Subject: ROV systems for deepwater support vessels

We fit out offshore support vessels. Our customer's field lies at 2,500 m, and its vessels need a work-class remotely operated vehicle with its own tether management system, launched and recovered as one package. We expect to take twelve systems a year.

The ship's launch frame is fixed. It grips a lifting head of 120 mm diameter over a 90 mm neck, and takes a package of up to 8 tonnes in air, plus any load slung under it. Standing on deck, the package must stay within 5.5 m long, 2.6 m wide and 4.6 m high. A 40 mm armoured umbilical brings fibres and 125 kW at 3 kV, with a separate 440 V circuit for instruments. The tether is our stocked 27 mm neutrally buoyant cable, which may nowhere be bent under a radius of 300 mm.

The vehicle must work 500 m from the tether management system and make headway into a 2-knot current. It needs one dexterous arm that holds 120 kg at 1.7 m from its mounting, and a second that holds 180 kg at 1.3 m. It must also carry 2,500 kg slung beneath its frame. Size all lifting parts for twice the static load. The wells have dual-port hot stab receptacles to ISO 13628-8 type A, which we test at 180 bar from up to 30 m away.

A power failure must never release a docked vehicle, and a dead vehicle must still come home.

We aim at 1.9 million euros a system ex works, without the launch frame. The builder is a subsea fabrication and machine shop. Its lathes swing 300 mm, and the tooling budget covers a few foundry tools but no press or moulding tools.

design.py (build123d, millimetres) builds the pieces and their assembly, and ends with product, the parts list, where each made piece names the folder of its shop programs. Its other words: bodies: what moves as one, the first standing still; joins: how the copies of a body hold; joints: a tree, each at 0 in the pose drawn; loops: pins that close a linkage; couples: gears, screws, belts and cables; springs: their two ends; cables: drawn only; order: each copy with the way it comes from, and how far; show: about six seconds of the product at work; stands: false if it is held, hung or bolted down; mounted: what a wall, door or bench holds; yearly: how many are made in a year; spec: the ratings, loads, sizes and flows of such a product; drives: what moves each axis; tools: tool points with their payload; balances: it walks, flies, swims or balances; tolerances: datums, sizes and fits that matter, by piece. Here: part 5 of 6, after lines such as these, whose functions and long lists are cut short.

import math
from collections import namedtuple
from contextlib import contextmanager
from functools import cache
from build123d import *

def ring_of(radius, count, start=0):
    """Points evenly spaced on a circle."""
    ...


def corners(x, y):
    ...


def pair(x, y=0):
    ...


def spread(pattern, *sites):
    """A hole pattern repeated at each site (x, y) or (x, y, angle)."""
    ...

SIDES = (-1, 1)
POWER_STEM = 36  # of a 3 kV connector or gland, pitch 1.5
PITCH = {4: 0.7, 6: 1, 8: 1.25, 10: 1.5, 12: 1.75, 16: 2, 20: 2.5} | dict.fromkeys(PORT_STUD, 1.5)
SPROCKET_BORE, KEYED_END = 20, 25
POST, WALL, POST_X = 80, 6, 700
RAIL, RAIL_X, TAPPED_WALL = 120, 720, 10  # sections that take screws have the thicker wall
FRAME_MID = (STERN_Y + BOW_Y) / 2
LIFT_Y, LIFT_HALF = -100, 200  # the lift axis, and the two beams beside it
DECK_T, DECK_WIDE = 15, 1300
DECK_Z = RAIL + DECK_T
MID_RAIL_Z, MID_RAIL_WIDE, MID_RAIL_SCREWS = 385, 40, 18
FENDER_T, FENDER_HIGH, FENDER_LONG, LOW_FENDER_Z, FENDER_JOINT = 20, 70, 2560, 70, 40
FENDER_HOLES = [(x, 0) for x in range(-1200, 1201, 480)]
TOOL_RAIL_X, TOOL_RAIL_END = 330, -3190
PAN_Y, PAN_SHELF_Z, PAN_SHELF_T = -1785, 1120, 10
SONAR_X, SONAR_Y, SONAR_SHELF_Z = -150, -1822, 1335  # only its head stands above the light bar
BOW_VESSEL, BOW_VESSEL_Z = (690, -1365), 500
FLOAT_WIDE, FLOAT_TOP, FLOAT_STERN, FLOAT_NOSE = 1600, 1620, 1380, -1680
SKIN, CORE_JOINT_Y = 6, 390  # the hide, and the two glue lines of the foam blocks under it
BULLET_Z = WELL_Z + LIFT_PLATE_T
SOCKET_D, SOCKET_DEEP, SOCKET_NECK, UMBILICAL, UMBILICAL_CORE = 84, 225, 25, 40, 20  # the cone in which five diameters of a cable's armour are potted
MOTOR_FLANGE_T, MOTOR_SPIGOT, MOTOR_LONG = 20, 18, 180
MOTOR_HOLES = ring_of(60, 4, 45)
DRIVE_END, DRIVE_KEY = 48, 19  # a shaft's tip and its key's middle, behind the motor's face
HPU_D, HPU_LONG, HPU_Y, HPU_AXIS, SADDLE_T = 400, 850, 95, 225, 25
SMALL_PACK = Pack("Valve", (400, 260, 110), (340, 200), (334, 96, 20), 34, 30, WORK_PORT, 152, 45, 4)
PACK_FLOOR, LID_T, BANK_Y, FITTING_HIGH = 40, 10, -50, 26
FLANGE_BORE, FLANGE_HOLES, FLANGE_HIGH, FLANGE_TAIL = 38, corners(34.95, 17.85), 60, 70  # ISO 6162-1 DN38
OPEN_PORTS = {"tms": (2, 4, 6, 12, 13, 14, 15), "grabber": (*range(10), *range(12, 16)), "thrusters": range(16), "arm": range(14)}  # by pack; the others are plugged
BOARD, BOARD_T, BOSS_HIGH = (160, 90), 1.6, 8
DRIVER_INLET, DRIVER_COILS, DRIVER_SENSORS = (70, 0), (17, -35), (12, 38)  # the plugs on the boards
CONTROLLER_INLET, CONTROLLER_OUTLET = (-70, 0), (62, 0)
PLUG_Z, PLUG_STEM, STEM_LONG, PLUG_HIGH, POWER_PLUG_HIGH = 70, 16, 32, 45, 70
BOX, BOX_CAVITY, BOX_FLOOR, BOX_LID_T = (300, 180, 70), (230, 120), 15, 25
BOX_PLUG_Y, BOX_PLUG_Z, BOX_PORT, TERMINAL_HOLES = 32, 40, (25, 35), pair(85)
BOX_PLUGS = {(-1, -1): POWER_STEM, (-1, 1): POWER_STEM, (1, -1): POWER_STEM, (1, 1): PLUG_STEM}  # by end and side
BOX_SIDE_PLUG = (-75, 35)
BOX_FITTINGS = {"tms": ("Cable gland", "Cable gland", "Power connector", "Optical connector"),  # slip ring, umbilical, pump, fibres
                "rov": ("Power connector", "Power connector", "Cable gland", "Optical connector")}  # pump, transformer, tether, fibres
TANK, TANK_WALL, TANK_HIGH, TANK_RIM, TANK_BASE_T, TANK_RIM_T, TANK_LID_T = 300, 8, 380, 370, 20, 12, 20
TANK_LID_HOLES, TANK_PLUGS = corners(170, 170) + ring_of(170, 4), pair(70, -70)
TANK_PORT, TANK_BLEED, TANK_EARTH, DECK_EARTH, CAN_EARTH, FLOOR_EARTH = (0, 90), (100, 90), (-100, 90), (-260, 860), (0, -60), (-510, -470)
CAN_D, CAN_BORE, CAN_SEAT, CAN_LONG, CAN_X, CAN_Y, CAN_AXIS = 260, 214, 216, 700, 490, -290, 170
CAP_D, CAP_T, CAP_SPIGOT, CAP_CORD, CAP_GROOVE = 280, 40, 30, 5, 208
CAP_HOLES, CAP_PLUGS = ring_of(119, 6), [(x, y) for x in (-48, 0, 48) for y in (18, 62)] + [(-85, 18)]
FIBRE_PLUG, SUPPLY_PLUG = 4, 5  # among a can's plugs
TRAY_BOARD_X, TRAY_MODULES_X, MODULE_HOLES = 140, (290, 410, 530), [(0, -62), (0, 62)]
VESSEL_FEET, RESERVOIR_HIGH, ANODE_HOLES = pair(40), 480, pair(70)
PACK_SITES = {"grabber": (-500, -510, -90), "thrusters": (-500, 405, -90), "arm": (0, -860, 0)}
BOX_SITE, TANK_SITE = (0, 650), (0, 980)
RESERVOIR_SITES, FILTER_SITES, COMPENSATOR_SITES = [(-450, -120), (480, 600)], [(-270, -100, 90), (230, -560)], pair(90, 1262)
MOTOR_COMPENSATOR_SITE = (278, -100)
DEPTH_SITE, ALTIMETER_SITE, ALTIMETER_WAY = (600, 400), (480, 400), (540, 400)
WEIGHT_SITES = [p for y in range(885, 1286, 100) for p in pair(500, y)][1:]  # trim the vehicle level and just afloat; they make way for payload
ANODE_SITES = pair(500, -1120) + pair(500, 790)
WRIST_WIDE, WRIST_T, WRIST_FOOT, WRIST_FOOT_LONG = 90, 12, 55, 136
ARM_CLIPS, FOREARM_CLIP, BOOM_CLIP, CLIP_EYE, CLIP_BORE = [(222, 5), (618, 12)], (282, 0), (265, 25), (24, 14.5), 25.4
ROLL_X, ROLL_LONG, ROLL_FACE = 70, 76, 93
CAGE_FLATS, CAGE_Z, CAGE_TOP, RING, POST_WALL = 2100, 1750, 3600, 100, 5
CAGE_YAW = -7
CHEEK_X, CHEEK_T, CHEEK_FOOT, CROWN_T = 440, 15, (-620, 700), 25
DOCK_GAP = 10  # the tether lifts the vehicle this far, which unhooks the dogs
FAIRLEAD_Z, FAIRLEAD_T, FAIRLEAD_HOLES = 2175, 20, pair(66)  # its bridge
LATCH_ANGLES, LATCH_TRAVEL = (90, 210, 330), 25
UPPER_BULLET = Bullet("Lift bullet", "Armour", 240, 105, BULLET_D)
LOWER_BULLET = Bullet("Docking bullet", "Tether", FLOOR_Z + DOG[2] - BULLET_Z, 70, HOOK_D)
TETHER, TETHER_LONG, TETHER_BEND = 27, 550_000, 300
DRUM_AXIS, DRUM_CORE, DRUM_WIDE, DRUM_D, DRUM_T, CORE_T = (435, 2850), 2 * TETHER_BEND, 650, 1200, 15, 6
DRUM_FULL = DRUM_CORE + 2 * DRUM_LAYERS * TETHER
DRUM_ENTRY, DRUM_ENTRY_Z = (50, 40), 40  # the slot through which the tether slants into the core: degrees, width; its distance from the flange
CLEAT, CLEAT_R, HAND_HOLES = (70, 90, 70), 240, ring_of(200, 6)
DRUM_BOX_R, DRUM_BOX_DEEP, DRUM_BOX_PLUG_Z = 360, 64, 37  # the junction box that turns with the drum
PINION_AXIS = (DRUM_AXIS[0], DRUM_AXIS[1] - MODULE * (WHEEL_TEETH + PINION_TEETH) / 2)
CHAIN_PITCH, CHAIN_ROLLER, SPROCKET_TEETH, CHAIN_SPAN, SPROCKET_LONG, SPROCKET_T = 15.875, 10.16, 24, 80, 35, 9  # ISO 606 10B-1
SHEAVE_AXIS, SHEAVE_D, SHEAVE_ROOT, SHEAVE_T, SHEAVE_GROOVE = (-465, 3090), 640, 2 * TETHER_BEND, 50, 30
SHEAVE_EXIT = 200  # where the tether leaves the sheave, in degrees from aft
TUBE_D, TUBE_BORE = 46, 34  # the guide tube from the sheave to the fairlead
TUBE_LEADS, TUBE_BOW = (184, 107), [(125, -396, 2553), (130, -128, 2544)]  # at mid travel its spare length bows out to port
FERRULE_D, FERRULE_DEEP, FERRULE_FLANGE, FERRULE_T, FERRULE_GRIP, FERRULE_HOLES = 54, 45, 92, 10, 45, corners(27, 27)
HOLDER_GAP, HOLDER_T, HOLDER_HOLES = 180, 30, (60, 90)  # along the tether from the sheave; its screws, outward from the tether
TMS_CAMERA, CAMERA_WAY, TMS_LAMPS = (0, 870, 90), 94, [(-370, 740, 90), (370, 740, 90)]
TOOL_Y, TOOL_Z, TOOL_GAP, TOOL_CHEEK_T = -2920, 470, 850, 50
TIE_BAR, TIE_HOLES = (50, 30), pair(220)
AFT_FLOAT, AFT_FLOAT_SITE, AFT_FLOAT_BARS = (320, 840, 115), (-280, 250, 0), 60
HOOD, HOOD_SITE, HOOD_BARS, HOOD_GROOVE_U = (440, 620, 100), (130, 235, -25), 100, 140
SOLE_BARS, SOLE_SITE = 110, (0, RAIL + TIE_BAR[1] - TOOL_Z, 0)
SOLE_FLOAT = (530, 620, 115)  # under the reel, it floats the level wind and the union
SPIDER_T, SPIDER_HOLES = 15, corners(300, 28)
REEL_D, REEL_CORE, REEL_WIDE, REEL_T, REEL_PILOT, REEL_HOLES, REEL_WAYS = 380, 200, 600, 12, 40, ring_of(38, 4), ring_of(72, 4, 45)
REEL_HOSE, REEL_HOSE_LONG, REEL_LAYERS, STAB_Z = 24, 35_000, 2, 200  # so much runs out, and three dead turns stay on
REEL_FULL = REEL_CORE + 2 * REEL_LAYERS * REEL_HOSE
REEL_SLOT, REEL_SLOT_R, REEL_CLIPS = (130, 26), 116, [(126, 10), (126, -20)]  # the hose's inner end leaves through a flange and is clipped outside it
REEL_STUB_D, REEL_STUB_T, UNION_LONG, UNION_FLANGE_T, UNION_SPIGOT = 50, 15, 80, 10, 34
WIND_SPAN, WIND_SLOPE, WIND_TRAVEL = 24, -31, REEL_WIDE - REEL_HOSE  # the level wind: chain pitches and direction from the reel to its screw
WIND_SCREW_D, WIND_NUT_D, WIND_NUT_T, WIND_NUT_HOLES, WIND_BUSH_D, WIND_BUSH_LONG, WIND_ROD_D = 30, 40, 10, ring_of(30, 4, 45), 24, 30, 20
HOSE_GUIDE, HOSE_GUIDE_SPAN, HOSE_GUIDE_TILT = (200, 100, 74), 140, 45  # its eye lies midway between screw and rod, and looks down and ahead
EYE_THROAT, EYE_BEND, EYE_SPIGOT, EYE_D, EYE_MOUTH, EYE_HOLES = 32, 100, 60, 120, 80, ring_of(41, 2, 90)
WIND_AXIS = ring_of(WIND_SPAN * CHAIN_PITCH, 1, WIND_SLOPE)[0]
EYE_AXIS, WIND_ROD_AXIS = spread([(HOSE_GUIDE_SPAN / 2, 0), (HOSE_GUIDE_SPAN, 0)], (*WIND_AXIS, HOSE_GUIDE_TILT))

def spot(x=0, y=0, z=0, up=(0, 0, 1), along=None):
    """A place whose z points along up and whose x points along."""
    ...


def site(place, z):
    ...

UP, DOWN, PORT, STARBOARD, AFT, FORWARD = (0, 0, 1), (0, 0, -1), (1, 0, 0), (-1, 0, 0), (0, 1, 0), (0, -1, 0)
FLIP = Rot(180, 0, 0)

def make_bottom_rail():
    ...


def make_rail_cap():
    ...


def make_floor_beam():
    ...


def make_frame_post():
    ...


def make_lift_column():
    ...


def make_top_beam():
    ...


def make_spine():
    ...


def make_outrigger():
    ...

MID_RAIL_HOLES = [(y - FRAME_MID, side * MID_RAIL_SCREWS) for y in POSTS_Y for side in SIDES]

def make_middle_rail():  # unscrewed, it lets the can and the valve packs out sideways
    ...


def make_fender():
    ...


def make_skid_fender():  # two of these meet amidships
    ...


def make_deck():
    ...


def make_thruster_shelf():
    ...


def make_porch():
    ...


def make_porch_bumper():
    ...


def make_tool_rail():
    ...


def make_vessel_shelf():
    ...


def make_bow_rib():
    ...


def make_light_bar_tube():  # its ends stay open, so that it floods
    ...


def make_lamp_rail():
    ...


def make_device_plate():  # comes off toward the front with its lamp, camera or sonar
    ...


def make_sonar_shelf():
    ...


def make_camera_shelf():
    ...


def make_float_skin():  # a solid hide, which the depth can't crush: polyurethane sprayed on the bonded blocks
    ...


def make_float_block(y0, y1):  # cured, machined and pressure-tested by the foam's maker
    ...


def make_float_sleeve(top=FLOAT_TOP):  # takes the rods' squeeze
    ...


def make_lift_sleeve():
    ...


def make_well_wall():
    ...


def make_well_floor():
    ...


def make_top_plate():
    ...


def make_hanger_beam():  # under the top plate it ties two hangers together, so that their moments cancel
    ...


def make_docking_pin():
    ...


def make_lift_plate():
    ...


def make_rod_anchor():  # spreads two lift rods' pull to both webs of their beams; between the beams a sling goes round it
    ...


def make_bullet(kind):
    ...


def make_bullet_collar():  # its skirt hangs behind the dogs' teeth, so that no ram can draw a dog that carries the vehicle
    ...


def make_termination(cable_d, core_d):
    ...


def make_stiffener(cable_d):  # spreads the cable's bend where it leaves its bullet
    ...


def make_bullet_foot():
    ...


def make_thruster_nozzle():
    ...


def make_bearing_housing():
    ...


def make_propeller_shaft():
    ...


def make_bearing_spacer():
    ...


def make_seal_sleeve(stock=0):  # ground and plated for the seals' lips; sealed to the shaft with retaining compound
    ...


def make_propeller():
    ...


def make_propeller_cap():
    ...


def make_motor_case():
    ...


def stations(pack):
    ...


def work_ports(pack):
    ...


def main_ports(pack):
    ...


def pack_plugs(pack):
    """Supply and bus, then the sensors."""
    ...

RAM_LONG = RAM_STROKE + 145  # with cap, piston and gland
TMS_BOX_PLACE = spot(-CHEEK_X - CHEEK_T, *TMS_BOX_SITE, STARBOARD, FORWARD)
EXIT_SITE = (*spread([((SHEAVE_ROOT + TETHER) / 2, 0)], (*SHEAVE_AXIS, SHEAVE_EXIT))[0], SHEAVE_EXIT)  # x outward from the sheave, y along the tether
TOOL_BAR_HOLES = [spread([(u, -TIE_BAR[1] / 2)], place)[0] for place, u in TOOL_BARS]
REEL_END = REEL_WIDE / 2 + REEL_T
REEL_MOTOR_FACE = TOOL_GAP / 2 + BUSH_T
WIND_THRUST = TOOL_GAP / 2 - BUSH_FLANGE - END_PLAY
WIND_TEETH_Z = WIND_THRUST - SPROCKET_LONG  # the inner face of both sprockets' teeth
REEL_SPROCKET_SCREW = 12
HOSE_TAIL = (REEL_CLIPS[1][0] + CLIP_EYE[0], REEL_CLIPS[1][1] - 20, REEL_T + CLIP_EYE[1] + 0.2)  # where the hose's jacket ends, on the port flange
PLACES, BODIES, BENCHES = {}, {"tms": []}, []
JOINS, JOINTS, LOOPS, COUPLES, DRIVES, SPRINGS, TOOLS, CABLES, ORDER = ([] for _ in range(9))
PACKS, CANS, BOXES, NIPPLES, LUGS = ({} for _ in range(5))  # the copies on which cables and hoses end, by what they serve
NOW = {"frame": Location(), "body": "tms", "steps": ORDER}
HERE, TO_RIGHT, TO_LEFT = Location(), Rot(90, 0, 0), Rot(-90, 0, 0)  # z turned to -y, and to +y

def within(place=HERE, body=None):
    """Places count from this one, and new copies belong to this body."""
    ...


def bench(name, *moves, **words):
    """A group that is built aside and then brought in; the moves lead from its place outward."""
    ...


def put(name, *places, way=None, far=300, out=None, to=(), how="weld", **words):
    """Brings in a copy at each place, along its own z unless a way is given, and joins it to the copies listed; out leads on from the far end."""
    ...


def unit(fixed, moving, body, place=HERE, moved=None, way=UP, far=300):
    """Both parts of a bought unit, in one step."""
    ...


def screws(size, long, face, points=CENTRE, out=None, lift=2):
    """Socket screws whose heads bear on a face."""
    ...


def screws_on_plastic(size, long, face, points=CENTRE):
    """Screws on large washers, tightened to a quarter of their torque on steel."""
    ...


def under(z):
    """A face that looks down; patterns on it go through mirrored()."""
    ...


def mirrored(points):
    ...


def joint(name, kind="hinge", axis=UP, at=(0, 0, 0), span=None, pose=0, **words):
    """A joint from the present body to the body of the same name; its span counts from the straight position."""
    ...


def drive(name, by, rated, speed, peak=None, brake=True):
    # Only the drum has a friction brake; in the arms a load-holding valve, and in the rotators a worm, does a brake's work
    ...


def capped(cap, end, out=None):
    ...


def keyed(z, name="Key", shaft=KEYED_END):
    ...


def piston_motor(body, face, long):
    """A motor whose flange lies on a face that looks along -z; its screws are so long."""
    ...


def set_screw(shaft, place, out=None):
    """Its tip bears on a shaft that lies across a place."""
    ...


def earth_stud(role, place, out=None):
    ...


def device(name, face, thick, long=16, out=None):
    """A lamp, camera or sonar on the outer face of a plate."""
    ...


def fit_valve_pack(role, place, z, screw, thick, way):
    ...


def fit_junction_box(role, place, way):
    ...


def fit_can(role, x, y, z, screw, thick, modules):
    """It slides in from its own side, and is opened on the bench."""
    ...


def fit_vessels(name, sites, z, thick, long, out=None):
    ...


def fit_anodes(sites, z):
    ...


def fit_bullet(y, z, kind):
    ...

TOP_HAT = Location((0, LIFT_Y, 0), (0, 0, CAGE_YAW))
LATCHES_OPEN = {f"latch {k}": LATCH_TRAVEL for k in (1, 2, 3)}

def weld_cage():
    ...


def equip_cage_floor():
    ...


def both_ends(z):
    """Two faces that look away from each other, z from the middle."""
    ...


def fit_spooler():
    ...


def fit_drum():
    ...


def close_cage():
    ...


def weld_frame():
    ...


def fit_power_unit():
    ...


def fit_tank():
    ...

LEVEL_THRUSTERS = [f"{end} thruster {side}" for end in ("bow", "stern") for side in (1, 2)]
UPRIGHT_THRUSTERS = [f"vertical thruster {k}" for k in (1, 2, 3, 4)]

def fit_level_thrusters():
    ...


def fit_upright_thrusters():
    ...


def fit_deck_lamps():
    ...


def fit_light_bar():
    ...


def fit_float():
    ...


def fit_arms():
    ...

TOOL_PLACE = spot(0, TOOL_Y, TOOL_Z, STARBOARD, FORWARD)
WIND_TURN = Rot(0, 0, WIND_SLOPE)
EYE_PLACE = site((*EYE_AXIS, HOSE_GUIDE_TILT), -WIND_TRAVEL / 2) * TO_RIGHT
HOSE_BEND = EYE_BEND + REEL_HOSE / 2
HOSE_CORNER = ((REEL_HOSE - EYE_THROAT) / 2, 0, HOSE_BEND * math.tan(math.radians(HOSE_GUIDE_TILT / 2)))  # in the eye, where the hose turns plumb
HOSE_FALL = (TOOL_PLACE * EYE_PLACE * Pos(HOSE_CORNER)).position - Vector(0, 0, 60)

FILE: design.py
def build_reel():
    core = put("Reel core", spot(0, 0, 0, PORT, UP))
    put("Reel flange", *both_ends(REEL_WIDE / 2), to=core)
    for name, end in zip(("Union stub", "Reel stub"), both_ends(REEL_END)):
        put(name, end, far=30)
        screws(8, 25, end * Pos(0, 0, REEL_STUB_T), REEL_HOLES)
    clips = put("Reel clip", *[under(-REEL_END) * site((*at, -90), 0) for at in REEL_CLIPS], far=20)
    put("Wound hose", to=clips, how="clamp", in_place="wound")
    screws(6, 12, under(-REEL_END - 2), REEL_CLIPS)
    with within(WIND_TURN * Pos(0, 0, WIND_TEETH_Z + SPROCKET_T - SPROCKET_LONG)):
        sprocket = put("Reel sprocket", far=100)
        set_screw(REEL_STUB_D, spot(0, 0, REEL_SPROCKET_SCREW, PORT))
    return sprocket


def fit_level_wind(reel_sprocket):
    """Its guide stands at the port flange when the hose is wound in, and moves one hose's width for each turn of the reel."""
    axis = Pos(WIND_AXIS) * WIND_TURN
    nut_face = EYE_PLACE * spot(-HOSE_GUIDE_SPAN / 2, -HOSE_GUIDE[1] / 2, 0, FORWARD)
    joint("wind screw", at=(*WIND_AXIS, 0))
    joint("hose guide", "slide", UP, (*WIND_AXIS, -WIND_TRAVEL / 2), (0, WIND_TRAVEL))
    with bench("level wind", (0, 0, -60)):
        with within(body="wind screw"):
            screw, nut = unit("Wind screw", "Wind nut", "hose guide", axis, nut_face)
        with within(body="hose guide"):
            put("Hose guide", EYE_PLACE, way=UP, far=820)
            screws(6, 25, nut_face * Pos(0, 0, WIND_NUT_T), WIND_NUT_HOLES)
            put("Hose eye", EYE_PLACE, far=100)
            screws_on_plastic(6, 90, EYE_PLACE * under(-HOSE_GUIDE[2] / 2), EYE_HOLES)
        with within(axis, "wind screw"):
            keyed(WIND_THRUST - SPROCKET_LONG / 2, "Sprocket key", SPROCKET_BORE)
            sprocket = put("Sprocket", under(WIND_THRUST), way=UP, far=80)
    chain, = put("Reel chain", WIND_TURN * Pos(0, 0, WIND_TEETH_Z + SPROCKET_T / 2), in_place="wound")
    COUPLES.append({"follows": "wind screw", "drive": "reel", "between": sprocket + reel_sprocket, "belt": chain})
    COUPLES.append({"follows": "hose guide", "drive": "wind screw", "ratio": -REEL_HOSE / 360, "between": [nut, screw], "unit": True})


def put_bars(name, place, step):
    put(name, *[site(place, 0) * spot(side * step, -TIE_BAR[1] / 2, 0, AFT, UP) for side in SIDES], way=AFT)


def fit_tool_float(name, place, size, step, long):
    with within(site(place, 0) * TO_LEFT):
        put(name)
        screws_on_plastic(10, long, Pos(0, 0, size[2]), corners(step, TIE_HOLES[1][0]))


def build_tool():
    joint("reel")
    with within(body="reel"):
        sprocket = build_reel()
    put("Spider", *both_ends(TOOL_GAP / 2 - SPIDER_T))
    put("Shaft bush", *both_ends(TOOL_GAP / 2), far=100)
    unit("Union case", "Union rotor", "reel", Pos(0, 0, REEL_MOTOR_FACE), far=60)
    screws(8, 55, Pos(0, 0, REEL_MOTOR_FACE + UNION_FLANGE_T), MOTOR_HOLES)
    with within(body="reel"):
        keyed(-REEL_MOTOR_FACE - DRIVE_KEY)
    drive("reel", piston_motor("reel", Pos(0, 0, -REEL_MOTOR_FACE), 65), 148, 180, brake=False)
    faces = both_ends(TOOL_GAP / 2 + TOOL_CHEEK_T)
    for side, face, z in zip((1, -1), faces, (TOOL_GAP / 2, -TOOL_GAP / 2 - TOOL_CHEEK_T)):
        with bench("tool cheek", (0, 0, side * 300)):
            put("Wind bush", spot(*WIND_AXIS, side * TOOL_GAP / 2, (0, 0, -side)), far=40, to=put("Tool cheek", Pos(0, 0, z)), how="press")
        screws_on_plastic(10, 65, face, SPIDER_HOLES)
        if side > 0:
            fit_level_wind(sprocket)
    put("Wind rod", spot(*WIND_ROD_AXIS, 0, PORT, UP), way=UP, far=1000)
    for end in faces:
        capped("Pin cap", Pos(WIND_ROD_AXIS) * end)
    put_bars("Float bar", AFT_FLOAT_SITE, AFT_FLOAT_BARS)
    put_bars("Float bar", HOOD_SITE, HOOD_BARS)
    with bench("tool sole", (0, -300, 0)):
        put_bars("Sole bar", SOLE_SITE, SOLE_BARS)
        fit_tool_float("Sole float", SOLE_SITE, SOLE_FLOAT, SOLE_BARS, 140)
    screws_on_plastic(12, 70, faces[0], TOOL_BAR_HOLES)
    screws_on_plastic(12, 70, faces[1], mirrored(TOOL_BAR_HOLES))
    fit_tool_float("Tool float", AFT_FLOAT_SITE, AFT_FLOAT, AFT_FLOAT_BARS, 140)
    fit_tool_float("Tool hood", HOOD_SITE, HOOD, HOOD_BARS, 120)


def build_vehicle():
    weld_frame()
    fit_power_unit()
    fit_vessels("Compensator", [MOTOR_COMPENSATOR_SITE], DECK_Z, DECK_T, 35, (700, 0, 0))
    fit_can("rov", CAN_X, CAN_Y, DECK_Z, 35, DECK_T, ["Power supply", "Fibre multiplexer", "Gyro compass"])
    fit_junction_box("rov", site(BOX_SITE, DECK_Z), (0, 900, 0))
    fit_tank()
    device("Altimeter", site(ALTIMETER_SITE, RAIL) * FLIP, DECK_T, 25)
    device("Depth sensor", site(DEPTH_SITE, DECK_Z), DECK_T, 25)
    for place, out in zip(FILTER_SITES, ((-700, 0, 0), (0, -1000, 0))):
        fit_vessels("Oil filter", [place], DECK_Z, DECK_T, 35, out)
    for role in ("grabber", "thrusters"):
        fit_valve_pack(role, PACK_SITES[role], DECK_Z, 35, DECK_T, (0, 0, 200))
    fit_vessels("Reservoir", RESERVOIR_SITES, DECK_Z, DECK_T, 35)
    fit_anodes(ANODE_SITES, DECK_Z)
    fit_vessels("Trim weight", WEIGHT_SITES, DECK_Z, DECK_T, 35)
    earth_stud("frame", site((*DECK_EARTH, -90), DECK_Z), (0, 700, 0))
    fit_valve_pack("arm", PACK_SITES["arm"], DECK_Z, 35, DECK_T, (0, -700, 0))
    fit_deck_lamps()
    fit_level_thrusters()
    fit_vessels("Compensator", COMPENSATOR_SITES, DECK_Z, DECK_T, 35)
    fit_light_bar()
    fit_arms()
    fit_vessels("Compensator", pair(*BOW_VESSEL), BOW_VESSEL_Z, DECK_T, 35)
    fit_float()
    fit_upright_thrusters()
    fit_bullet(LIFT_Y, BULLET_Z, LOWER_BULLET)
    for side in SIDES:
        with within(spot(side * (POST_X + (POST + MID_RAIL_WIDE) / 2), FRAME_MID, MID_RAIL_Z, (0, 0, side), AFT)):
            put("Middle rail", way=FORWARD)
            screws(10, 20, TO_RIGHT * Pos(0, 0, TAPPED_WALL - MID_RAIL_WIDE / 2), MID_RAIL_HOLES, lift=30)
        for name, z, turns in (("Skid fender", LOW_FENDER_Z, (0, 180)), ("Fender", MID_RAIL_Z, (0,))):
            face = spot(side * (RAIL_X + RAIL / 2), FRAME_MID, z, (side, 0, 0))
            put(name, *[face * Rot(0, 0, turn) for turn in turns])
            put("Sunk screw", *[face * Pos(*p, FENDER_T) for p in FENDER_HOLES], far=32)
    with bench("tool", (0, -1000, 0)), within(TOOL_PLACE):
        build_tool()
    screws(10, 40, Pos(0, TOOL_Y, RAIL + TIE_BAR[1]), corners(TOOL_RAIL_X, SOLE_BARS))


with within(TOP_HAT):
    weld_cage()
    equip_cage_floor()
    fit_spooler()
    fit_drum()
    fit_junction_box("tms", TMS_BOX_PLACE, (0, 0, 200))
    close_cage()
    TOP_BULLET = fit_bullet(0, CAGE_TOP + CROWN_T, UPPER_BULLET)
    joint("rov", "cord", DOWN, (0, 0, FAIRLEAD_Z), (-DOCK_GAP, TETHER_LONG), after=LATCHES_OPEN, holds_by=["Latch dog-1", "Docking bullet-1"])
COUPLES.append({"follows": "rov", "drive": "drum", "ratio": round(math.radians(DRUM_FULL - TETHER) / 2, 2), "drum": "Wound tether-1"})

LATCHES_ASIDE = {f"{name}-{k}": [*ring_of(LATCH_TRAVEL, 1, angle + CAGE_YAW)[0], 0] for k, angle in enumerate(LATCH_ANGLES, 1) for name in ("Latch dog", "Latch rod")}
with bench("vehicle", (0, 0, -500), aside=LATCHES_ASIDE), within(body="rov"):
    build_vehicle()
with within(body="hose guide"):  # the stab hangs on the reel's hose; wound in, it ends above the skid's underside
    joint("stab", "cord", DOWN, HOSE_FALL, (0, REEL_HOSE_LONG))
    with within(body="stab"):
        put("Hot stab", Pos(HOSE_FALL.X, HOSE_FALL.Y, STAB_Z), way=DOWN, far=30)
COUPLES.append({"follows": "stab", "drive": "reel", "ratio": -round(math.radians(REEL_FULL - REEL_HOSE) / 2, 2), "drum": "Wound hose-1"})

# ---------------------------------------------------------------- cables and hoses

BODY_OF = {label: body for body, labels in BODIES.items() for label in labels}
FRAME_OF = {**dict.fromkeys(("rov", "hose guide"), NOW["frame"]), **dict.fromkeys(("tms", "carriage"), NOW["frame"] * TOP_HAT), **{f"{name}-{k}": place for name, places in PLACES.items() for k, place in enumerate(places, 1)}}
POWER, SIGNAL, EARTH, TETHER_JACKET = "#d9601a plastic", "#2f7a45 plastic", "#9ab82a plastic", "#e8c21a plastic"
HOSE, SLEEVED, OIL_LINE = "black rubber", "#c9c6bf plastic", "#b9a66a plastic"
MOTOR_PORTS_Z = 23 - MOTOR_LONG


def located(stops):
    """Bodies and points. A name among the stops (a copy or a body) says on what the points after it lie; a fourth number is a corner's radius."""
    run = []
    for stop in stops:
        if isinstance(stop, str):
            on = stop
        else:
            run.append((BODY_OF.get(on, on), (FRAME_OF[on] * Pos(stop[:3])).position, sum(stop[3:])))
    return run


def ways_of(run):
    return [(b[1] - a[1]).normalized() for a, b in zip(run, run[1:])]


def lay(d, finish, run):
    """A run with rounded corners."""
    ways = ways_of(run)
    through = [(*run[0][:2], ways[0])]
    for k, (body, corner, radius) in enumerate(run[1:-1]):
        cut = (radius or 3.2 * d) * math.tan(math.radians(ways[k].get_angle(ways[k + 1])) / 2)
        for at, way in ((corner - ways[k] * cut, ways[k]), (corner + ways[k + 1] * cut, ways[k + 1])):
            through += [(body, at, way)] * ((at - through[-1][1]).length > 1)
    through.append((*run[-1][:2], ways[-1]))
    CABLES.append({"d": d, "finish": finish, "through": [[body, [round(v, 1) for v in at], [round(v, 4) for v in way]] for body, at, way in through]})


def cable(d, finish, *stops):
    lay(d, finish, located(stops))


def hose_pair(d, across, *stops, drain=()):
    """Two hoses side by side, from a valve station to two ports that lie along a direction of the last copy named.
    A motor's case drain lies between them, and leaves for the reservoir before the station."""
    def carried(side, ways):
        sides = [side]
        for before, after in zip(ways, ways[1:]):
            sides.append(side - before * (side.dot(before + after) / before.dot(before + after)))
            side = sides[-1] - after * sides[-1].dot(after)
        return sides

    def half_gap(on, way):
        return (FRAME_OF[on] * Pos(Vector(way) * gap / 2)).position - FRAME_OF[on].position

    run, names = located(stops), [stop for stop in stops if isinstance(stop, str)]
    gap = next(pack.gap for pack, body in PACKS.values() if body == names[0])
    ways, longest = ways_of(run), max(range(1, len(run)), key=lambda k: (run[k][1] - run[k - 1][1]).length)  # the pair twists along this leg
    first, last = carried(half_gap(names[0], AFT), ways[:longest]), carried(half_gap(names[-1], across), ways[longest - 1:][::-1])
    sides = first + [side * math.copysign(1, first[-1].cross(ways[longest - 1]).dot(last[-1].cross(ways[longest - 1]))) for side in last[::-1]]
    for sense in SIDES:
        lay(d, HOSE, [(body, at + side * sense, radius) for (body, at, radius), side in zip(run, sides)])
    if drain:
        lay(10, HOSE, run[:1:-1] + located(drain))


def reversed_run(run):
    return run[:1] + run[:0:-1]


def port(role, at, out):
    return PACKS[role][1], (*at, -FITTING_HIGH), (*at, -FITTING_HIGH - out)


def station(role, k, out, z=None):
    """Out of a valve station, and up to a height above the skid if one is given."""
    pack, body = PACKS[role]
    x, y = stations(pack)[k]
    return *port(role, (x, y), out), *([(x, z - FRAME_OF[body].position.Z, -FITTING_HIGH - out)] if z else [])


def to_port(role, at, out):
    return reversed_run(port(role, at, out))


def to_pack(role, k, out=45):
    """To its supply and bus (0), or to its sensor inputs (1)."""
    pack, body = PACKS[role]
    return body, *[(pack.size[0] / 2 + PLUG_HIGH + step, *pack_plugs(pack)[k]) for step in (out, 0)]


def box_plug(role, end, side, out):
    tip = BOX[0] / 2 + (POWER_PLUG_HIGH if BOX_PLUGS[end, side] == POWER_STEM else PLUG_HIGH)
    return BOXES[role], *[(end * (tip + step), side * BOX_PLUG_Y, BOX_PLUG_Z) for step in (0, out)]


def side_plug(role, out):
    x, z = BOX_SIDE_PLUG
    return BOXES[role], *[(x, BOX[1] / 2 + PLUG_HIGH + step, z) for step in (0, out)]


def drum_gland(end, out):
    return BOXES["drum"], *[(end * (BOX[0] / 2 + POWER_PLUG_HIGH + step), -BOX_PLUG_Y, DRUM_BOX_PLUG_Z) for step in (0, out)]


def can_plug(role, k, out):
    return CANS[role][0], *[(*CAP_PLUGS[k], CAP_T + PLUG_HIGH + step) for step in (0, out)]


def to_nipple(role, out=36):
    return NIPPLES[role], (0, 0, FITTING_HIGH + out), (0, 0, FITTING_HIGH)


def level_sensor(k, out=40):
    return f"Reservoir-{k}", (0, 0, RESERVOIR_HIGH), (0, 0, RESERVOIR_HIGH + out)


def compensator(k, out=40):
    return f"Compensator-{k}", (0, 0, 360), (0, 0, 360 + out)


def lug(role, out=30):
    return LUGS[role], (21, 0, 2.8), (21 + out, 0, 2.8)


def lay_tether():
    wrap_r, step, top = (SHEAVE_ROOT + TETHER) / 2, (SHEAVE_EXIT - 90) / 4, DRUM_AXIS[1] + (DRUM_FULL + TETHER) / 2
    wrap = [(0, *spread([(wrap_r / math.cos(math.radians(step)), 0)], (*SHEAVE_AXIS, 90 + k * step))[0], wrap_r) for k in (1, 3)]
    mouth, foot = HOLDER_GAP + HOLDER_T + FERRULE_T, FAIRLEAD_Z + FAIRLEAD_T + FERRULE_T
    start, corner = ((0, *at) for at in spread([(0, mouth), (0, mouth + TUBE_LEADS[0])], EXIT_SITE))
    s_bend = (*corner, TETHER_BEND), (*TUBE_BOW[0], TETHER_BEND), "tms", (*TUBE_BOW[1], TETHER_BEND), (0, 0, foot + TUBE_LEADS[1], TETHER_BEND)
    socket = CAGE_TOP + CROWN_T + SOCKET_DEEP - SOCKET_NECK
    cable(UMBILICAL, "galvanised steel", "tms", (0, 0, CAGE_TOP + 620), (0, 0, socket))
    cable(UMBILICAL_CORE, POWER, "tms", (0, 0, socket), (0, 0, 3510), (-590, 0, 3510), (-590, 60, 3380), (-555, 260, 3380), *reversed_run(box_plug("tms", -1, 1, 100)))
    cable(UMBILICAL_CORE, POWER, *box_plug("tms", -1, -1, 80), "Slip ring stator-1", (0, -170, 100), (0, -65, 100))
    cable(UMBILICAL_CORE, POWER, *drum_gland(-1, 105), "Drum core-1", (200, 0, -55), (200, 0, 120), (0, 0, 120), "Slip ring rotor-1", (0, 0, -32))  # its hose brings the box its oil too
    cable(TETHER, TETHER_JACKET, *drum_gland(1, 150), "Drum core-1", (-225, 80, -55), (-180, -60, DRUM_ENTRY_Z), (-130, -CLEAT_R, DRUM_ENTRY_Z), (140, -CLEAT_R, DRUM_ENTRY_Z), (DRUM_CORE / 2, 0, DRUM_ENTRY_Z))
    # The guide tube, 1030 long between its ferrules, follows the carriage and can't bend tighter than the tether may. Like a Bowden cable's casing it bears
    # the tether's pull as an end load, and it lets the sheave push slack tether out through the latch.
    cable(TUBE_D, HOSE, "carriage", start, *s_bend, (0, 0, foot))
    cable(TETHER, TETHER_JACKET, "carriage", (0, DRUM_AXIS[0], top), *wrap, *s_bend, (0, 0, FAIRLEAD_Z), "rov", (0, LIFT_Y, 1990), (0, LIFT_Y, 660),
          (130, 300, 660), (300, 480, 560), (320, 618, 330), *reversed_run(box_plug("rov", 1, -1, 100)))


def wire_top_hat():
    plug = lambda k, out: can_plug("tms", k, out)
    cable(16, POWER, *box_plug("tms", 1, -1, 70), "tms", (-490, -350, 2280), (-490, 540, 2110), (-350, 550, 2100), (-330, 640, 2080), (-260, 640, 2080))
    cable(8, SIGNAL, *box_plug("tms", 1, 1, 140), "tms", (-520, -395, 2320), (-642, 480, 2260), *reversed_run(plug(FIBRE_PLUG, 45)))
    cable(10, POWER, *side_plug("tms", 85), "tms", (-520, -440, 3400), (-530, -440, 2420), (-520, 380, 2340), (-642, 540, 2280), *reversed_run(plug(SUPPLY_PLUG, 90)))
    cable(10, SIGNAL, *plug(3, 80), "tms", (-500, 420, 2050), (380, 420, 2050), (380, -560, 2045), *to_pack("tms", 0))
    cable(8, SIGNAL, *plug(0, 70), "tms", (-500, 460, 2010), (-300, 440, 2010), (-300, 440, 1800), (-100, TMS_CAMERA[1], 1800), (-40, TMS_CAMERA[1], 1800))
    cable(8, SIGNAL, *plug(1, 90), "tms", (-500, 445, 2030), (-370, 440, 2030), (-370, 440, 1820), (-370, 705, 1820))
    cable(8, SIGNAL, "tms", (-335, 740, 1820), (335, 740, 1820))
    cable(6, SIGNAL, *plug(2, 165), "tms", (-640, 600, 1920), (-570, 600, 1920))
    inputs = "tms", (340, -560, 2083), *to_pack("tms", 1, 95)
    cable(6, SIGNAL, "Tether counter-1", (0, 40, 35), (0, 300, 35), "tms", (-150, -760, 2400), (340, -700, 2200), *to_pack("tms", 1, 95))
    cable(6, SIGNAL, "Winch motor case-1", (0, 0, 230), (0, 0, 280), "tms", (740, 200, 2400), (560, -200, 2300), (340, -330, 2260), *inputs)
    for k, way in enumerate(([(90, 350, 2000), (340, 200, 2020)], [(-330, -260, 2000), (200, -330, 2060)], [(340, -260, 2000)]), 1):
        cable(5, SIGNAL, f"Latch barrel-{k}", (80, 0, 42), (80, 0, 110), "tms", *way, *inputs)
    cable(5, SIGNAL, *level_sensor(1), "tms", (540, -280, 2390), (520, -260, 2300), (340, -330, 2260), *inputs)
    cable(5, EARTH, *lug("cage"), "tms", (-505, -330, 2200), *reversed_run(box_plug("tms", 1, -1, 40)))
    to_cage = "tms", (-510, 400, 1900), (-510, -380, 1900), *reversed_run(lug("cage"))
    cable(5, EARTH, *lug("tms power unit"), "tms", (-330, 500, 2000), (-490, 480, 2000), *to_cage)
    cable(5, EARTH, *lug("tms can"), "tms", (-745, 440, 1940), (-560, 460, 1900), *to_cage)
    cable(5, EARTH, *lug("slip ring", 70), "tms", (-560, 420, 2300), *to_cage)
    for k, way in enumerate(([(40, -100, 2040), (90, 430, 1960)], [(-380, -330, 1920)], [(380, -330, 1900)]), 1):
        cable(8, HOSE, *port("tms", work_ports(SMALL_PACK)[2 * k], 20 + 15 * k), "tms", *way, f"Latch barrel-{k}", (160, 0, 21), (110, 0, 21))
    back, pressure = main_ports(SMALL_PACK)
    tank = lambda z: ("tms", (500, -330, z), (580, -330, z))
    cable(26, HOSE, "tms", (690, -220, 2280), (690, -130, 2300), (560, 60, 2300), (540, 430, 2060), (300, 430, 2060), (300, 575, 2030))
    cable(16, HOSE, "tms", (350, 590, 2040), (400, 570, 2060), (680, 500, 2120), (680, 335, 2140))
    cable(16, HOSE, "tms", (625, 280, 2120), (300, 280, 2010), (300, -330, 2010), (pressure[0], -400, 1980), *to_port("tms", pressure, 60))
    cable(16, HOSE, *port("tms", back, 60), "tms", (back[0], -470, 2225), (330, -440, 2225), *tank(2225))
    hose_pair(15, PORT, *station("tms", 7, 70, 2160), "tms", (250, -200, 2260), (560, -150, 2420), (800, -100, 2420), (800, 200, 2200), (640, PINION_AXIS[0], 2190), "Winch motor case-1", (0, -85, 185), drain=("tms", (300, -400, 2250), *tank(2260)))
    hose_pair(13, AFT, *station("tms", 6, 65, 2250), "tms", (150, -760, 2400), "Motor case-1", (-170, 330, -40), (-150, 0, -40), (-150, 0, MOTOR_PORTS_Z), (-35, 0, MOTOR_PORTS_Z), drain=("tms", (300, -400, 2250), *tank(2260)))
    cable(10, OIL_LINE, *compensator(1), "tms", (340, -190, 2290), (-300, -440, 2270), (-330, -630, 2140), *to_nipple("tms", 60))
    aft = "tms", (810, 240, 2270), (810, 480, 2230), (600, 740, 2210)
    cable(10, OIL_LINE, *compensator(2), *aft, (100, 740, 2210), "TMS power unit-1", (100, 0, 330), (100, 0, 270))
    cable(10, OIL_LINE, *compensator(2), *aft, (-600, 740, 2210), (-620, 640, 2700), "Slip ring stator-1", (130, 0, 100), (65, 0, 100))
    cable(10, OIL_LINE, "Slip ring stator-1", (0, -65, 140), (0, -260, 140), "tms", (-620, 0, 3350), *to_nipple("tms box", 50))


def wire_vehicle():
    plug = lambda k, out: can_plug("rov", k, out)
    tank_plug = lambda k, high: ("Tank lid-1", *[(*TANK_PLUGS[k], TANK_LID_T + high + step) for step in (0, 55)])
    to_frame = "rov", (-260, 780, 145), *reversed_run(lug("frame"))
    cable(22, POWER, *box_plug("rov", -1, -1, 75), "rov", (-295, 640, 400), (-60, 640, 400), (-60, HPU_Y + HPU_LONG / 2, 400))
    cable(14, POWER, *box_plug("rov", -1, 1, 50), "rov", (-260, 730, 500), (-100, 770, 690), *reversed_run(tank_plug(0, POWER_PLUG_HIGH)))
    cable(12, POWER, *tank_plug(1, PLUG_HIGH), "rov", (100, 770, 665), (330, 440, 440), *reversed_run(plug(SUPPLY_PLUG, 100)))
    cable(8, SIGNAL, *box_plug("rov", 1, 1, 155), "rov", (350, 440, 250), *reversed_run(plug(FIBRE_PLUG, 100)))
    cable(5, EARTH, *lug("frame"), "rov", (-215, 809, 170), *reversed_run(side_plug("rov", 24)))
    cable(5, EARTH, *lug("tank", 90), "rov", (-211, 1070, 400), (-215, 760, 300), (-260, 750, 170), *to_frame)
    cable(5, EARTH, *lug("pump motor", 60), "rov", (-240, 560, 250), (-260, 750, 220), *to_frame)
    cable(5, EARTH, *lug("rov can"), "rov", (420, 200, 200), (250, 540, 145), (-260, 540, 145), *to_frame)
    cable(10, SIGNAL, *plug(3, 40), "rov", (490, 185, 605), (-330, 170, 605), (-570, 5, 500), *to_pack("thrusters", 0, 40))
    cable(10, SIGNAL, *reversed_run(to_pack("thrusters", 0, 40)), "rov", (-660, -40, 310), (-660, -800, 310), *to_pack("grabber", 0))
    cable(10, SIGNAL, *plug(2, 60), "rov", (400, 220, 480), (320, 180, 500), (320, -700, 500), (300, -760, 230), (290, -930, 230), *to_pack("arm", 0))
    cable(12, SIGNAL, *plug(1, 50), "rov", (538, 195, 625), (100, 195, 625), (100, -1330, 625), (320, -1330, 640), (320, -1330, 1090), (320, -1735, 1090), (330, -1740, 1180), (420, -1740, 1180), (420, -1740, 1240))
    for x0, x1 in ((640, 420), (420, -420), (-420, -640)):
        cable(8, SIGNAL, "rov", (x0 - 46, -1800, 1275), (x0 - 90, -1800, 1275), *([(200, -1815, 1224), (-200, -1815, 1224)] if x0 + x1 == 0 else []), (x1 + 90, -1800, 1275), (x1 + 46, -1800, 1275))
    cable(10, SIGNAL, *plug(0, 70), "rov", (580, 215, 610), (60, 215, 610), (60, -1330, 612), (SONAR_X, -1400, 1070), (SONAR_X, PAN_Y, 1070), (SONAR_X, -1760, 1275), (-40, -1760, 1275))
    cable(8, SIGNAL, "rov", (40, -1760, 1275), (80, -1760, 1275), (80, -1755, 1330), (40, -1810, 1385), (SONAR_X + 35, SONAR_Y, 1385))
    cable(8, SIGNAL, "rov", (-40, -1740, 1275), (-135, -1740, 1275), (-138, PAN_Y, 1150), (-138, PAN_Y, 1080), (-45, PAN_Y, 1080))
    cable(8, SIGNAL, "Rotator case-1", (45, 0, 60), (110, 0, 60), "Rotator case-2", (0, -130, 60), (0, -45, 60))
    cable(8, SIGNAL, "Rotator case-2", (45, 0, 80), (130, 0, 80), "Camera-3", (0, -130, 60), (0, -40, 60))
    cable(8, SIGNAL, *reversed_run(to_pack("arm", 0)), "rov", (290, -1000, 205), (290, -1260, 205), (225, -1260, 205))
    cable(8, SIGNAL, "rov", (155, -1260, 205), (-155, -1260, 205))
    cable(8, SIGNAL, *plug(0, 40), "rov", (645, 330, 270), (640, 730, 205), (335, 740, 205), (335, 1230, 205), (305, 1230, 205))
    cable(8, SIGNAL, "rov", (225, 1230, 205), (190, 1230, 205), (150, 1180, 205), (-150, 1180, 205), (-190, 1230, 205), (-230, 1230, 205))
    (x, y), (way, _) = DEPTH_SITE, ALTIMETER_WAY
    cable(6, SIGNAL, *plug(6, 100), "rov", (x, y - 90, 190), (x, y - 30, 190))
    cable(6, SIGNAL, "rov", (x - 30, y, 190), (way, y, 190), (way, y, 85), (ALTIMETER_SITE[0] + 30, y, 85))
    for k, way in ((2, []), (3, [(480, -120, 680), (-450, -120, 680)])):
        cable(5, SIGNAL, *level_sensor(k, 65), "rov", *way, (-610, 30, 680), (-610, 30, 440), *to_pack("thrusters", 1, 25))


def wire_housings():
    for role, (pack, body) in PACKS.items():
        top, (x, y), inlet = PACK_FLOOR + BOSS_HIGH + BOARD_T, DRIVER_COILS, pack.size[0] / 2 - STEM_LONG
        (supply, _), (sensors, _) = pack_plugs(pack)
        cable(5, SIGNAL, body, (inlet, supply, PLUG_Z), (125, supply, PLUG_Z), (105, supply, 95), (DRIVER_INLET[0], supply, 95), (DRIVER_INLET[0], supply, top + 2))
        cable(4, SIGNAL, body, (inlet, sensors, PLUG_Z), (110, sensors, PLUG_Z), (90, sensors, 80), (DRIVER_SENSORS[0], sensors, 80), (DRIVER_SENSORS[0], sensors, top + 2))
        coil_end = (pack.pitch / 2, BANK_Y + pack.bank[1] / 2 - 18, PACK_FLOOR + pack.bank[2] + pack.pitch / 2)
        cable(5, SIGNAL, body, (x, supply + y, top + 2), (x, supply + y, coil_end[2]), coil_end)
    for role, box in BOXES.items():
        plugs, z = (pair(1, -1), DRUM_BOX_PLUG_Z) if role == "drum" else (BOX_PLUGS, BOX_PLUG_Z)
        for end, side in plugs:
            y = side * BOX_PLUG_Y
            cable(4, POWER, box, (end * (BOX[0] / 2 - STEM_LONG), y, z), (end * 100, y, z), (end * 88, y / 3, z), (end * 70, y / 3, z))
    for role in BOX_FITTINGS:
        x, z = BOX_SIDE_PLUG
        cable(4, POWER, BOXES[role], (x, BOX[1] / 2 - STEM_LONG, z), (x, 48, z), (-54, 32, z), (-54, 22, z))
    for x, y in TANK_PLUGS:
        cable(6, POWER, "Tank lid-1", (x, y, TANK_LID_T - STEM_LONG), "Transformer-1", (x, y, 270))
    module, stem = lambda k, y: (-TRAY_MODULES_X[k] + 50, y, 40), CAP_T - STEM_LONG
    inlet, outlet = CONTROLLER_INLET[0] - TRAY_BOARD_X, CONTROLLER_OUTLET[0] - TRAY_BOARD_X
    for role, (cap, tray) in CANS.items():
        mux = -TRAY_MODULES_X[1]
        from_plug = lambda k, deep: (cap, (*CAP_PLUGS[k], stem), (*CAP_PLUGS[k], -deep), tray)
        to_mux = lambda y: ((-200, y, 92), (mux, y, 92), (mux, y, 74))
        for k in range(4):
            cable(5, SIGNAL, tray, (outlet, 12 * k - 18, 24), (-60, 12 * k - 18, 50), cap, (*CAP_PLUGS[k], -50), (*CAP_PLUGS[k], stem))
        cable(3, SIGNAL, *from_plug(FIBRE_PLUG, 60), *to_mux(30))  # the fibres
        cable(4, SIGNAL, *from_plug(0, 70), *to_mux(-30))  # video, and the sonar's link
        cable(4, SIGNAL, *from_plug(6 if role == "rov" else 2, 70), *to_mux(-10))  # depth and height
        cable(4, SIGNAL, tray, (outlet, 23, 24), (outlet, 23, 60), *to_mux(10))  # the controller's uplink
        cable(5, POWER, *from_plug(SUPPLY_PLUG, 80), (-200, 30, 40), module(0, 30))
        cable(5, POWER, tray, module(0, 0), (-232, 0, 36), (inlet, 0, 24))
        for k in (1, 2) if role == "rov" else (1,):
            cable(5, POWER, tray, (-TRAY_MODULES_X[k - 1] - 50, -20, 40), module(k, -20))
    cap, tray = CANS["rov"]
    cable(4, SIGNAL, tray, (-TRAY_MODULES_X[1] - 50, 20, 40), module(2, 20))  # the heading


def lay_hoses():
    """The main pump serves the thrusters from the starboard reservoir, the small one the arms and the reel from the port one."""
    (back, pressure), main = main_ports(SMALL_PACK), FILTER_SITES[0][:2]
    tail = lambda k, out: (f"Flange elbow-{k}", (0, FLANGE_TAIL + out, FLANGE_HIGH / 2), (0, FLANGE_TAIL, FLANGE_HIGH / 2))
    cable(76, HOSE, "rov", (-420, -226, 385), (-355, -470, 385), (-85, -470, 385))  # DN63
    cable(46, HOSE, "rov", (0, -390, 490), (0, -390, 640), (*main, 640), (*main, 455))  # DN32
    cable(46, HOSE, "rov", (-295, -51, 420), (-350, 70, 540), (-520, 260, 540), *tail(1, 240))
    cable(52, HOSE, *reversed_run(tail(2, 170)), "rov", (-455, -10, 470))  # DN38
    cable(20, HOSE, "rov", (70, -685, 400), (230, -685, 400), (230, -615, 400))
    cable(20, HOSE, "rov", (230, -615, 160), (230, -690, 160), *to_port("arm", pressure, 60))
    cable(20, HOSE, "rov", (175, -560, 160), (-100, -660, 160), *to_port("grabber", pressure, 80))
    aux_return = (370, -600, 540), (370, 380, 540), (441, 503, 540)
    cable(20, HOSE, *port("arm", back, 70), "rov", (-152, -764, 540), (300, -740, 540), *aux_return)
    cable(20, HOSE, *port("grabber", back, 80), "rov", (-394, -560, 260), (-380, -700, 400), (-300, -740, 520), (300, -740, 540), *aux_return)
    cable(36, HOSE, "rov", (375, 600, 520), (270, 590, 540), (195, 400, 570), (195, -450, 570), (0, -660, 602), (0, -660, 470))
    drain = "rov", (-430, 100, 590), (-440, -15, 560)
    for motor, k, out, z, way in ((5, 0, 100, 610, [(-225, 780, 610), (-225, 1000, 600)]), (4, 2, 140, 615, [(225, 720, 615), (225, 1000, 600)]),
                                  (3, 5, 140, 615, [(150, 330, 625), (150, -700, 610)]), (2, 6, 100, 615, [(-150, 280, 615), (-150, -700, 610)])):
        hose_pair(22, AFT, *station("thrusters", k, out, z), "rov", *way, f"Motor case-{motor}", (155, 0, MOTOR_PORTS_Z), (35, 0, MOTOR_PORTS_Z), drain=drain)
    for motor, k, out, way in ((8, 1, 120, []), (7, 3, 100, [(400, 430, 650)]), (6, 4, 120, [(400, 380, 650), (400, -630, 650)]), (9, 7, 100, [(-374, -630, 650)])):
        end = (FRAME_OF[f"Motor case-{motor}"] * Pos(0, 0, -MOTOR_LONG - 90)).position
        hose_pair(22, AFT, *station("thrusters", k, out, 650), "rov", *way, (end.X, end.Y, 650), f"Motor case-{motor}", (0, 0, -MOTOR_LONG - 90), (0, 0, -MOTOR_LONG), drain=drain)
    hose_pair(13, PORT, *station("grabber", 7, 60), "rov", (-300, -740, 175), (-270, -1100, 175), (-270, -1320, 175), (-270, -2380, 160), (400, -2390, 160), (612, -2450, 200), (612, TOOL_Y, 280), "Motor case-10", (0, -38, MOTOR_PORTS_Z),
              drain=("rov", (-250, -700, 520), (300, -720, 520), *aux_return))
    hose_pair(13, UP, *station("grabber", 6, 100), "rov", (-280, -740, 215), (-270, -1100, 215), (-270, -1320, 215), (-270, -2300, 200), (-505, -2400, 200), (-505, TOOL_Y, 280), "Union case-1", (0, -32, 50))
    for arm, role, d, gather, way, lead in ((1, "arm", 40, (-210, -770, 180), [(-340, -770, 180), (-340, -1200, 190)], [(280, -930, 215), (280, -755, 250), (-100, -755, 250)]),
                                            (2, "grabber", 34, (-330, -700, 200), [(-200, -750, 165), (330, -750, 165), (340, -1200, 190)], [(-570, -800, 200), (-400, -760, 200)])):
        side = SIDES[arm - 1]
        for k in OPEN_PORTS[role][: 14 if arm == 1 else 10]:  # the hoses to each function, and the sensors' lead, gather into the arm's sleeve
            cable(8, HOSE, *port(role, work_ports(SMALL_PACK)[k], 40), "rov", gather)
        cable(6, SIGNAL, *reversed_run(to_pack(role, 1, 25)), "rov", *lead, gather)
        cable(d, SLEEVED, "rov", gather, *way, f"Azimuth case-{arm}", (-105, -side * 80, 100), (-60, -side * 45, 100))


def lay_reel_hose():
    """From the union through the core and the port flange to the hose's inner end, and from its last turn through the guide to the stab."""
    (x, y, z), (way_x, way_y) = HOSE_TAIL, REEL_WAYS[3]
    for gap in (-5, 5):
        cable(10, HOSE, "Union rotor-1", (0, gap, -UNION_SPIGOT), (0, gap, -240), "Reel flange-2", (way_x + gap, way_y, -80), (way_x + gap, way_y, z + 30), (way_x + gap, y - 95 + gap, z + 30), (x - gap, y - 95 + gap, z), (x - gap, y, z))
    leaves = TOOL_PLACE * Pos(*ring_of((REEL_FULL - REEL_HOSE) / 2, 1, 50)[0], -WIND_TRAVEL / 2)
    cable(REEL_HOSE, HOSE, "hose guide", tuple(leaves.position), "Hose eye-1", (*HOSE_CORNER[:2], -60), (*HOSE_CORNER, HOSE_BEND), "hose guide", tuple(HOSE_FALL), "Hot stab-1", (0, 0, 0))


def lay_oil_lines():
    """Compensators hold every oil-filled housing above the sea's pressure, each with a stroke of a tenth of its oil or more; lines that share a leg part at a tee."""
    housing = lambda k: (f"Bearing housing-{k}", (-130, 0, -260), *to_nipple((LEVEL_THRUSTERS + UPRIGHT_THRUSTERS)[k - 1], 34))
    cable(10, OIL_LINE, *compensator(3), "rov", (260, -5, 535), (260, -5, 455), (187, -5, 455))  # the pump motor has one to itself
    cable(10, OIL_LINE, *compensator(5, 140), *to_nipple("tank", 42))
    cable(10, OIL_LINE, *compensator(5, 120), "rov", (197, 1150, 615), (197, 782, 615), (197, 782, 170), *to_nipple("rov box"))
    cable(10, OIL_LINE, *compensator(4), "rov", (-150, 1330, 535), (-150, 1330, 300), *housing(4))
    cable(10, OIL_LINE, *compensator(4), "rov", (0, 1345, 535), (150, 1345, 535), (150, 1330, 300), *housing(3))
    cable(10, OIL_LINE, *compensator(4, 140), "rov", (-200, 1120, 620), (-380, 760, 640), (-735, 640, 640), *housing(7))
    cable(10, OIL_LINE, *compensator(4, 140), "rov", (200, 1120, 620), (380, 760, 640), (735, 640, 640), *housing(6))
    down = lambda side: ((side * 610, -1365, 900), (side * 610, -1310, 620))
    along = (-610, -1170, 620), (-690, -1100, 620)
    cable(10, OIL_LINE, *compensator(6), "rov", *down(-1), *along, (-690, -248, 620), *to_nipple("grabber"))
    cable(10, OIL_LINE, *compensator(6), "rov", *down(-1), *along, (-690, -248, 620), (-630, 100, 620), (-630, 782, 620), *to_nipple("thrusters"))
    cable(10, OIL_LINE, *compensator(6), "rov", *down(-1), (-500, -1260, 200), (-262, -1000, 200), *to_nipple("arm"))
    cable(10, OIL_LINE, *compensator(7), "rov", *down(1), (450, -1230, 315), *housing(2))
    cable(10, OIL_LINE, *compensator(7), "rov", *down(1), (450, -1230, 315), (-150, -1220, 315), *housing(1))
    cable(10, OIL_LINE, *compensator(7), "rov", *down(1), (610, -1170, 620), (735, -1080, 620), (735, -630, 620), *housing(5))
    cable(10, OIL_LINE, *compensator(7), "rov", *down(1), (-550, -1310, 620), *along[:1], (-735, -1080, 620), (-735, -630, 620), *housing(8))


def dress_arms():
    """Beyond the shoulder each function has two hoses of 6 mm; with the sensors' lead, ten and four fill sleeves of 25 and 18."""
    clip = lambda k, before, after: (f"Hose clip-{k}", *[(x, CLIP_EYE[0], CLIP_EYE[1] + 0.2) for x in (before, -after)])
    for k, turret in ((1, "Turret-1"), (2, "Turret-2")):
        for x, out in ((70, 0), (RAM_LONG - 70, 15)):
            cable(10, SLEEVED, f"Azimuth case-{k}", (-75, 0, 110 - out), (-130 - out, 0, 110 - out), (-130 - out, 0, 260), turret, (-60, -110 - out, 130), (120, -150 - out, -20),
                  f"Shoulder barrel-{k}", (x, -90 - out, -90), (x, 0, -90), (x, 0, -37))
    elbow_loop = *clip(2, 30, 110), "Elbow case-1", (-80, 150, 30), (30, 150, 160)
    foot = WRIST_FOOT - WRIST_T / 2  # forearm and hand sweep the wrist actuators' rims, so the sleeves end outside the knuckle and bare hoses go on to the ports
    parting, gather = (foot, 0, 100), (foot, -85, 0)
    cable(25, SLEEVED, "Azimuth case-1", (-65, 37, 110), (-150, 80, 110), (-130, 70, 400), "Turret-1", (0, 120, 240), *clip(1, 110, 30), *elbow_loop,
          *clip(3, 80, 70), "Wrist case-1", (-75, 150, 150), (foot + 15, 0, 195), parting)
    for k in range(-5, 6):
        cable(6, HOSE if k else SIGNAL, "Wrist case-1", parting, (foot + 2.5 * (-1) ** k, 5 * k, WRIST_FOOT_LONG / 2))
    cable(14, SLEEVED, *elbow_loop, (100, 0, 130), (100, 0, 43))
    for k in range(-3, 4):
        cable(6, HOSE if k else SIGNAL, "Wrist case-1", (22, 8 * k, -45), (22, 8 * k, -84), "Wrist case-2", (foot, 84, -8 * k), (foot, 30, -8 * k))
    for k in range(-2, 3):
        cable(6, HOSE if k else SIGNAL, "Wrist case-2", (foot, -30, 8 * k), gather)
    cable(18, SLEEVED, "Wrist case-2", gather, (foot, -190, 0, 90), "Roll case-1", (38, 165, 190, 90), (38, 165, 0, 90), (38, 45, 0))
    for side in SIDES:
        cable(10, SLEEVED, "Azimuth case-2", (-65, 37, 110 + 6 * side), (-125, 65, 110 + 6 * side), (-110, 60 + 6 * side, 380), "Turret-2", (-20, 6 * side, 230),
              "Extend barrel-1", (-90, 0, 32 * side), (24, 0, 32 * side))
    cable(18, SLEEVED, "Azimuth case-2", (-37, 65, 110), (-75, 130, 110), (-75, 130, 330), "Turret-2", (40, 140, 130), *clip(4, 90, 70), "Boom tube-1", (150, 230, -80), (330, 260, -60), "Roll case-2", (ROLL_LONG / 2, 160, 0), (ROLL_LONG / 2, WRIST_WIDE / 2, 0))


lay_tether()
wire_top_hat()
wire_vehicle()
wire_housings()
lay_hoses()
lay_reel_hose()
lay_oil_lines()
dress_arms()

# ---------------------------------------------------------------- the product

ALU, SS, STEEL, TI, BRONZE = "aluminium 6061-T6", "stainless steel 316", "structural steel S355", "titanium grade 2", "phosphor bronze"
PIN_STEEL, FINGER_TI = "stainless steel 17-4PH", "titanium grade 5"  # the pins' bar is bought aged, H1150
POM, PP, HDPE, NBR, EPDM = "acetal (POM)", "PP", "HDPE", "rubber NBR", "rubber EPDM"
SYNTACTIC = "syntactic foam block, glass microspheres in epoxy, 450 kg/m3, cured, machined and tested to 3000 m"
SHOWN_TURN = 90
YELLOW, FRAME, ARM_GREY = "#f5c518 paint", "#34322f paint", "#a9a7a3 anodised"


def thread(is_male, d, at, z0, z1, on):
    ends = [[round(v, 3) for v in on.from_local_coords((*at, z))] for z in (z0, z1)]
    return {"male": is_male, "d": d, "pitch": PITCH[d], "from": ends[0], "to": ends[1]}


def male(d, z0, z1, on=Plane.XY):
    return thread(True, d, (0, 0), z0, z1, on)


def female(d, points, z0, z1, on=Plane.XY):
    return [thread(False, d, at, z0, z1, on) for at in points]


def made(folder, material, finish, threads=None):
    return {"folder": folder, "material": material, "finish": finish, **({"threads": threads} if threads else {})}


def bought(what, material, finish, grams, threads=None):
    return {"bought": what, "material": material, "finish": finish, "grams": grams, **({"threads": threads} if threads else {})}


def stainless(standard):
    return {"bought": standard, "material": SS, "finish": "stainless steel"}


def spun(angle):
    return {name: angle for name in LEVEL_THRUSTERS + UPRIGHT_THRUSTERS}


def posed(arm, grabber):
    """Joint values of both arms, from the base outward."""
    axes = {"arm": ("azimuth", "shoulder", "elbow", "pitch", "yaw", "roll", "jaw"), "grabber": ("azimuth", "shoulder", "extend", "roll", "jaw")}
    return {f"{limb} {axis}": value for limb, values in zip(axes, (arm, grabber)) for axis, value in zip(axes[limb], values)}


def copies(name, piece):
    return [place * piece for place in PLACES[name]]


if __name__ == "__main__":
    assembly = Compound(children=[
        *copies("Bottom rail", make_bottom_rail()),  # Bottom rail
        *copies("Rail cap", make_rail_cap()),  # Rail cap
        *copies("Floor beam", make_floor_beam()),  # Floor beam
        *copies("Frame post", make_frame_post()),  # Frame post
        *copies("Lift column", make_lift_column()),  # Lift column
        *copies("Top beam", make_top_beam()),  # Top beam
        *copies("Spine", make_spine()),  # Spine
        *copies("Outrigger", make_outrigger()),  # Outrigger
        *copies("Middle rail", make_middle_rail()),  # Middle rail
        *copies("Fender", make_fender()),  # Fender
        *copies("Skid fender", make_skid_fender()),  # Skid fender
        *copies("Deck", make_deck()),  # Deck
        *copies("Thruster shelf", make_thruster_shelf()),  # Thruster shelf
        *copies("Porch", make_porch()),  # Porch
        *copies("Porch bumper", make_porch_bumper()),  # Porch bumper
        *copies("Tool rail", make_tool_rail()),  # Tool rail
        *copies("Vessel shelf", make_vessel_shelf()),  # Vessel shelf
        *copies("Bow rib", make_bow_rib()),  # Bow rib
        *copies("Bow cheek", make_bow_rib()),  # Bow cheek
        *copies("Light bar tube", make_light_bar_tube()),  # Light bar tube
        *copies("Lamp rail", make_lamp_rail()),  # Lamp rail
        *copies("Camera shelf", make_camera_shelf()),  # Camera shelf
        *copies("Sonar shelf", make_sonar_shelf()),  # Sonar shelf
        *copies("Device plate", make_device_plate()),  # Device plate
        *copies("Float skin", make_float_skin()),  # Float skin
        *copies("Bow core", make_float_block(FLOAT_NOSE, -CORE_JOINT_Y)),  # Bow core
        *copies("Float core", make_float_block(-CORE_JOINT_Y, CORE_JOINT_Y)),  # Float core
        *copies("Stern core", make_float_block(CORE_JOINT_Y, FLOAT_STERN)),  # Stern core
        *copies("Float sleeve", make_float_sleeve()),  # Float sleeve
        *copies("Lift sleeve", make_lift_sleeve()),  # Lift sleeve
        *copies("Top plate", make_top_plate()),  # Top plate
        *copies("Well wall", make_well_wall()),  # Well wall
        *copies("Well floor", make_well_floor()),  # Well floor
        *copies("Hanger beam", make_hanger_beam()),  # Hanger beam
        *copies("Docking pin", make_docking_pin()),  # Docking pin
        *copies("Lift plate", make_lift_plate()),  # Lift plate
        *copies("Rod anchor", make_rod_anchor()),  # Rod anchor
        *copies("Lift bullet", make_bullet(UPPER_BULLET)),  # Lift bullet
        *copies("Docking bullet", make_bullet(LOWER_BULLET)),  # Docking bullet
        *copies("Bullet collar", make_bullet_collar()),  # Bullet collar

        *copies("Armour termination", make_termination(UMBILICAL, UMBILICAL_CORE)),  # Armour termination
        *copies("Tether termination", make_termination(TETHER, TETHER)),  # Tether termination
        *copies("Armour stiffener", make_stiffener(UMBILICAL)),  # Armour stiffener
        *copies("Tether stiffener", make_stiffener(TETHER)),  # Tether stiffener
        *copies("Bullet foot", make_bullet_foot()),  # Bullet foot
        *copies("Thruster nozzle", make_thruster_nozzle()),  # Thruster nozzle
        *copies("Bearing housing", make_bearing_housing()),  # Bearing housing
        *copies("Propeller shaft", make_propeller_shaft()),  # Propeller shaft
        *copies("Bearing spacer", make_bearing_spacer()),  # Bearing spacer
        *copies("Seal sleeve", make_seal_sleeve()),  # Seal sleeve
        *copies("Propeller", make_propeller()),  # Propeller
        *copies("Propeller cap", make_propeller_cap()),  # Propeller cap
        *copies("Motor case", make_motor_case()),  # Motor case
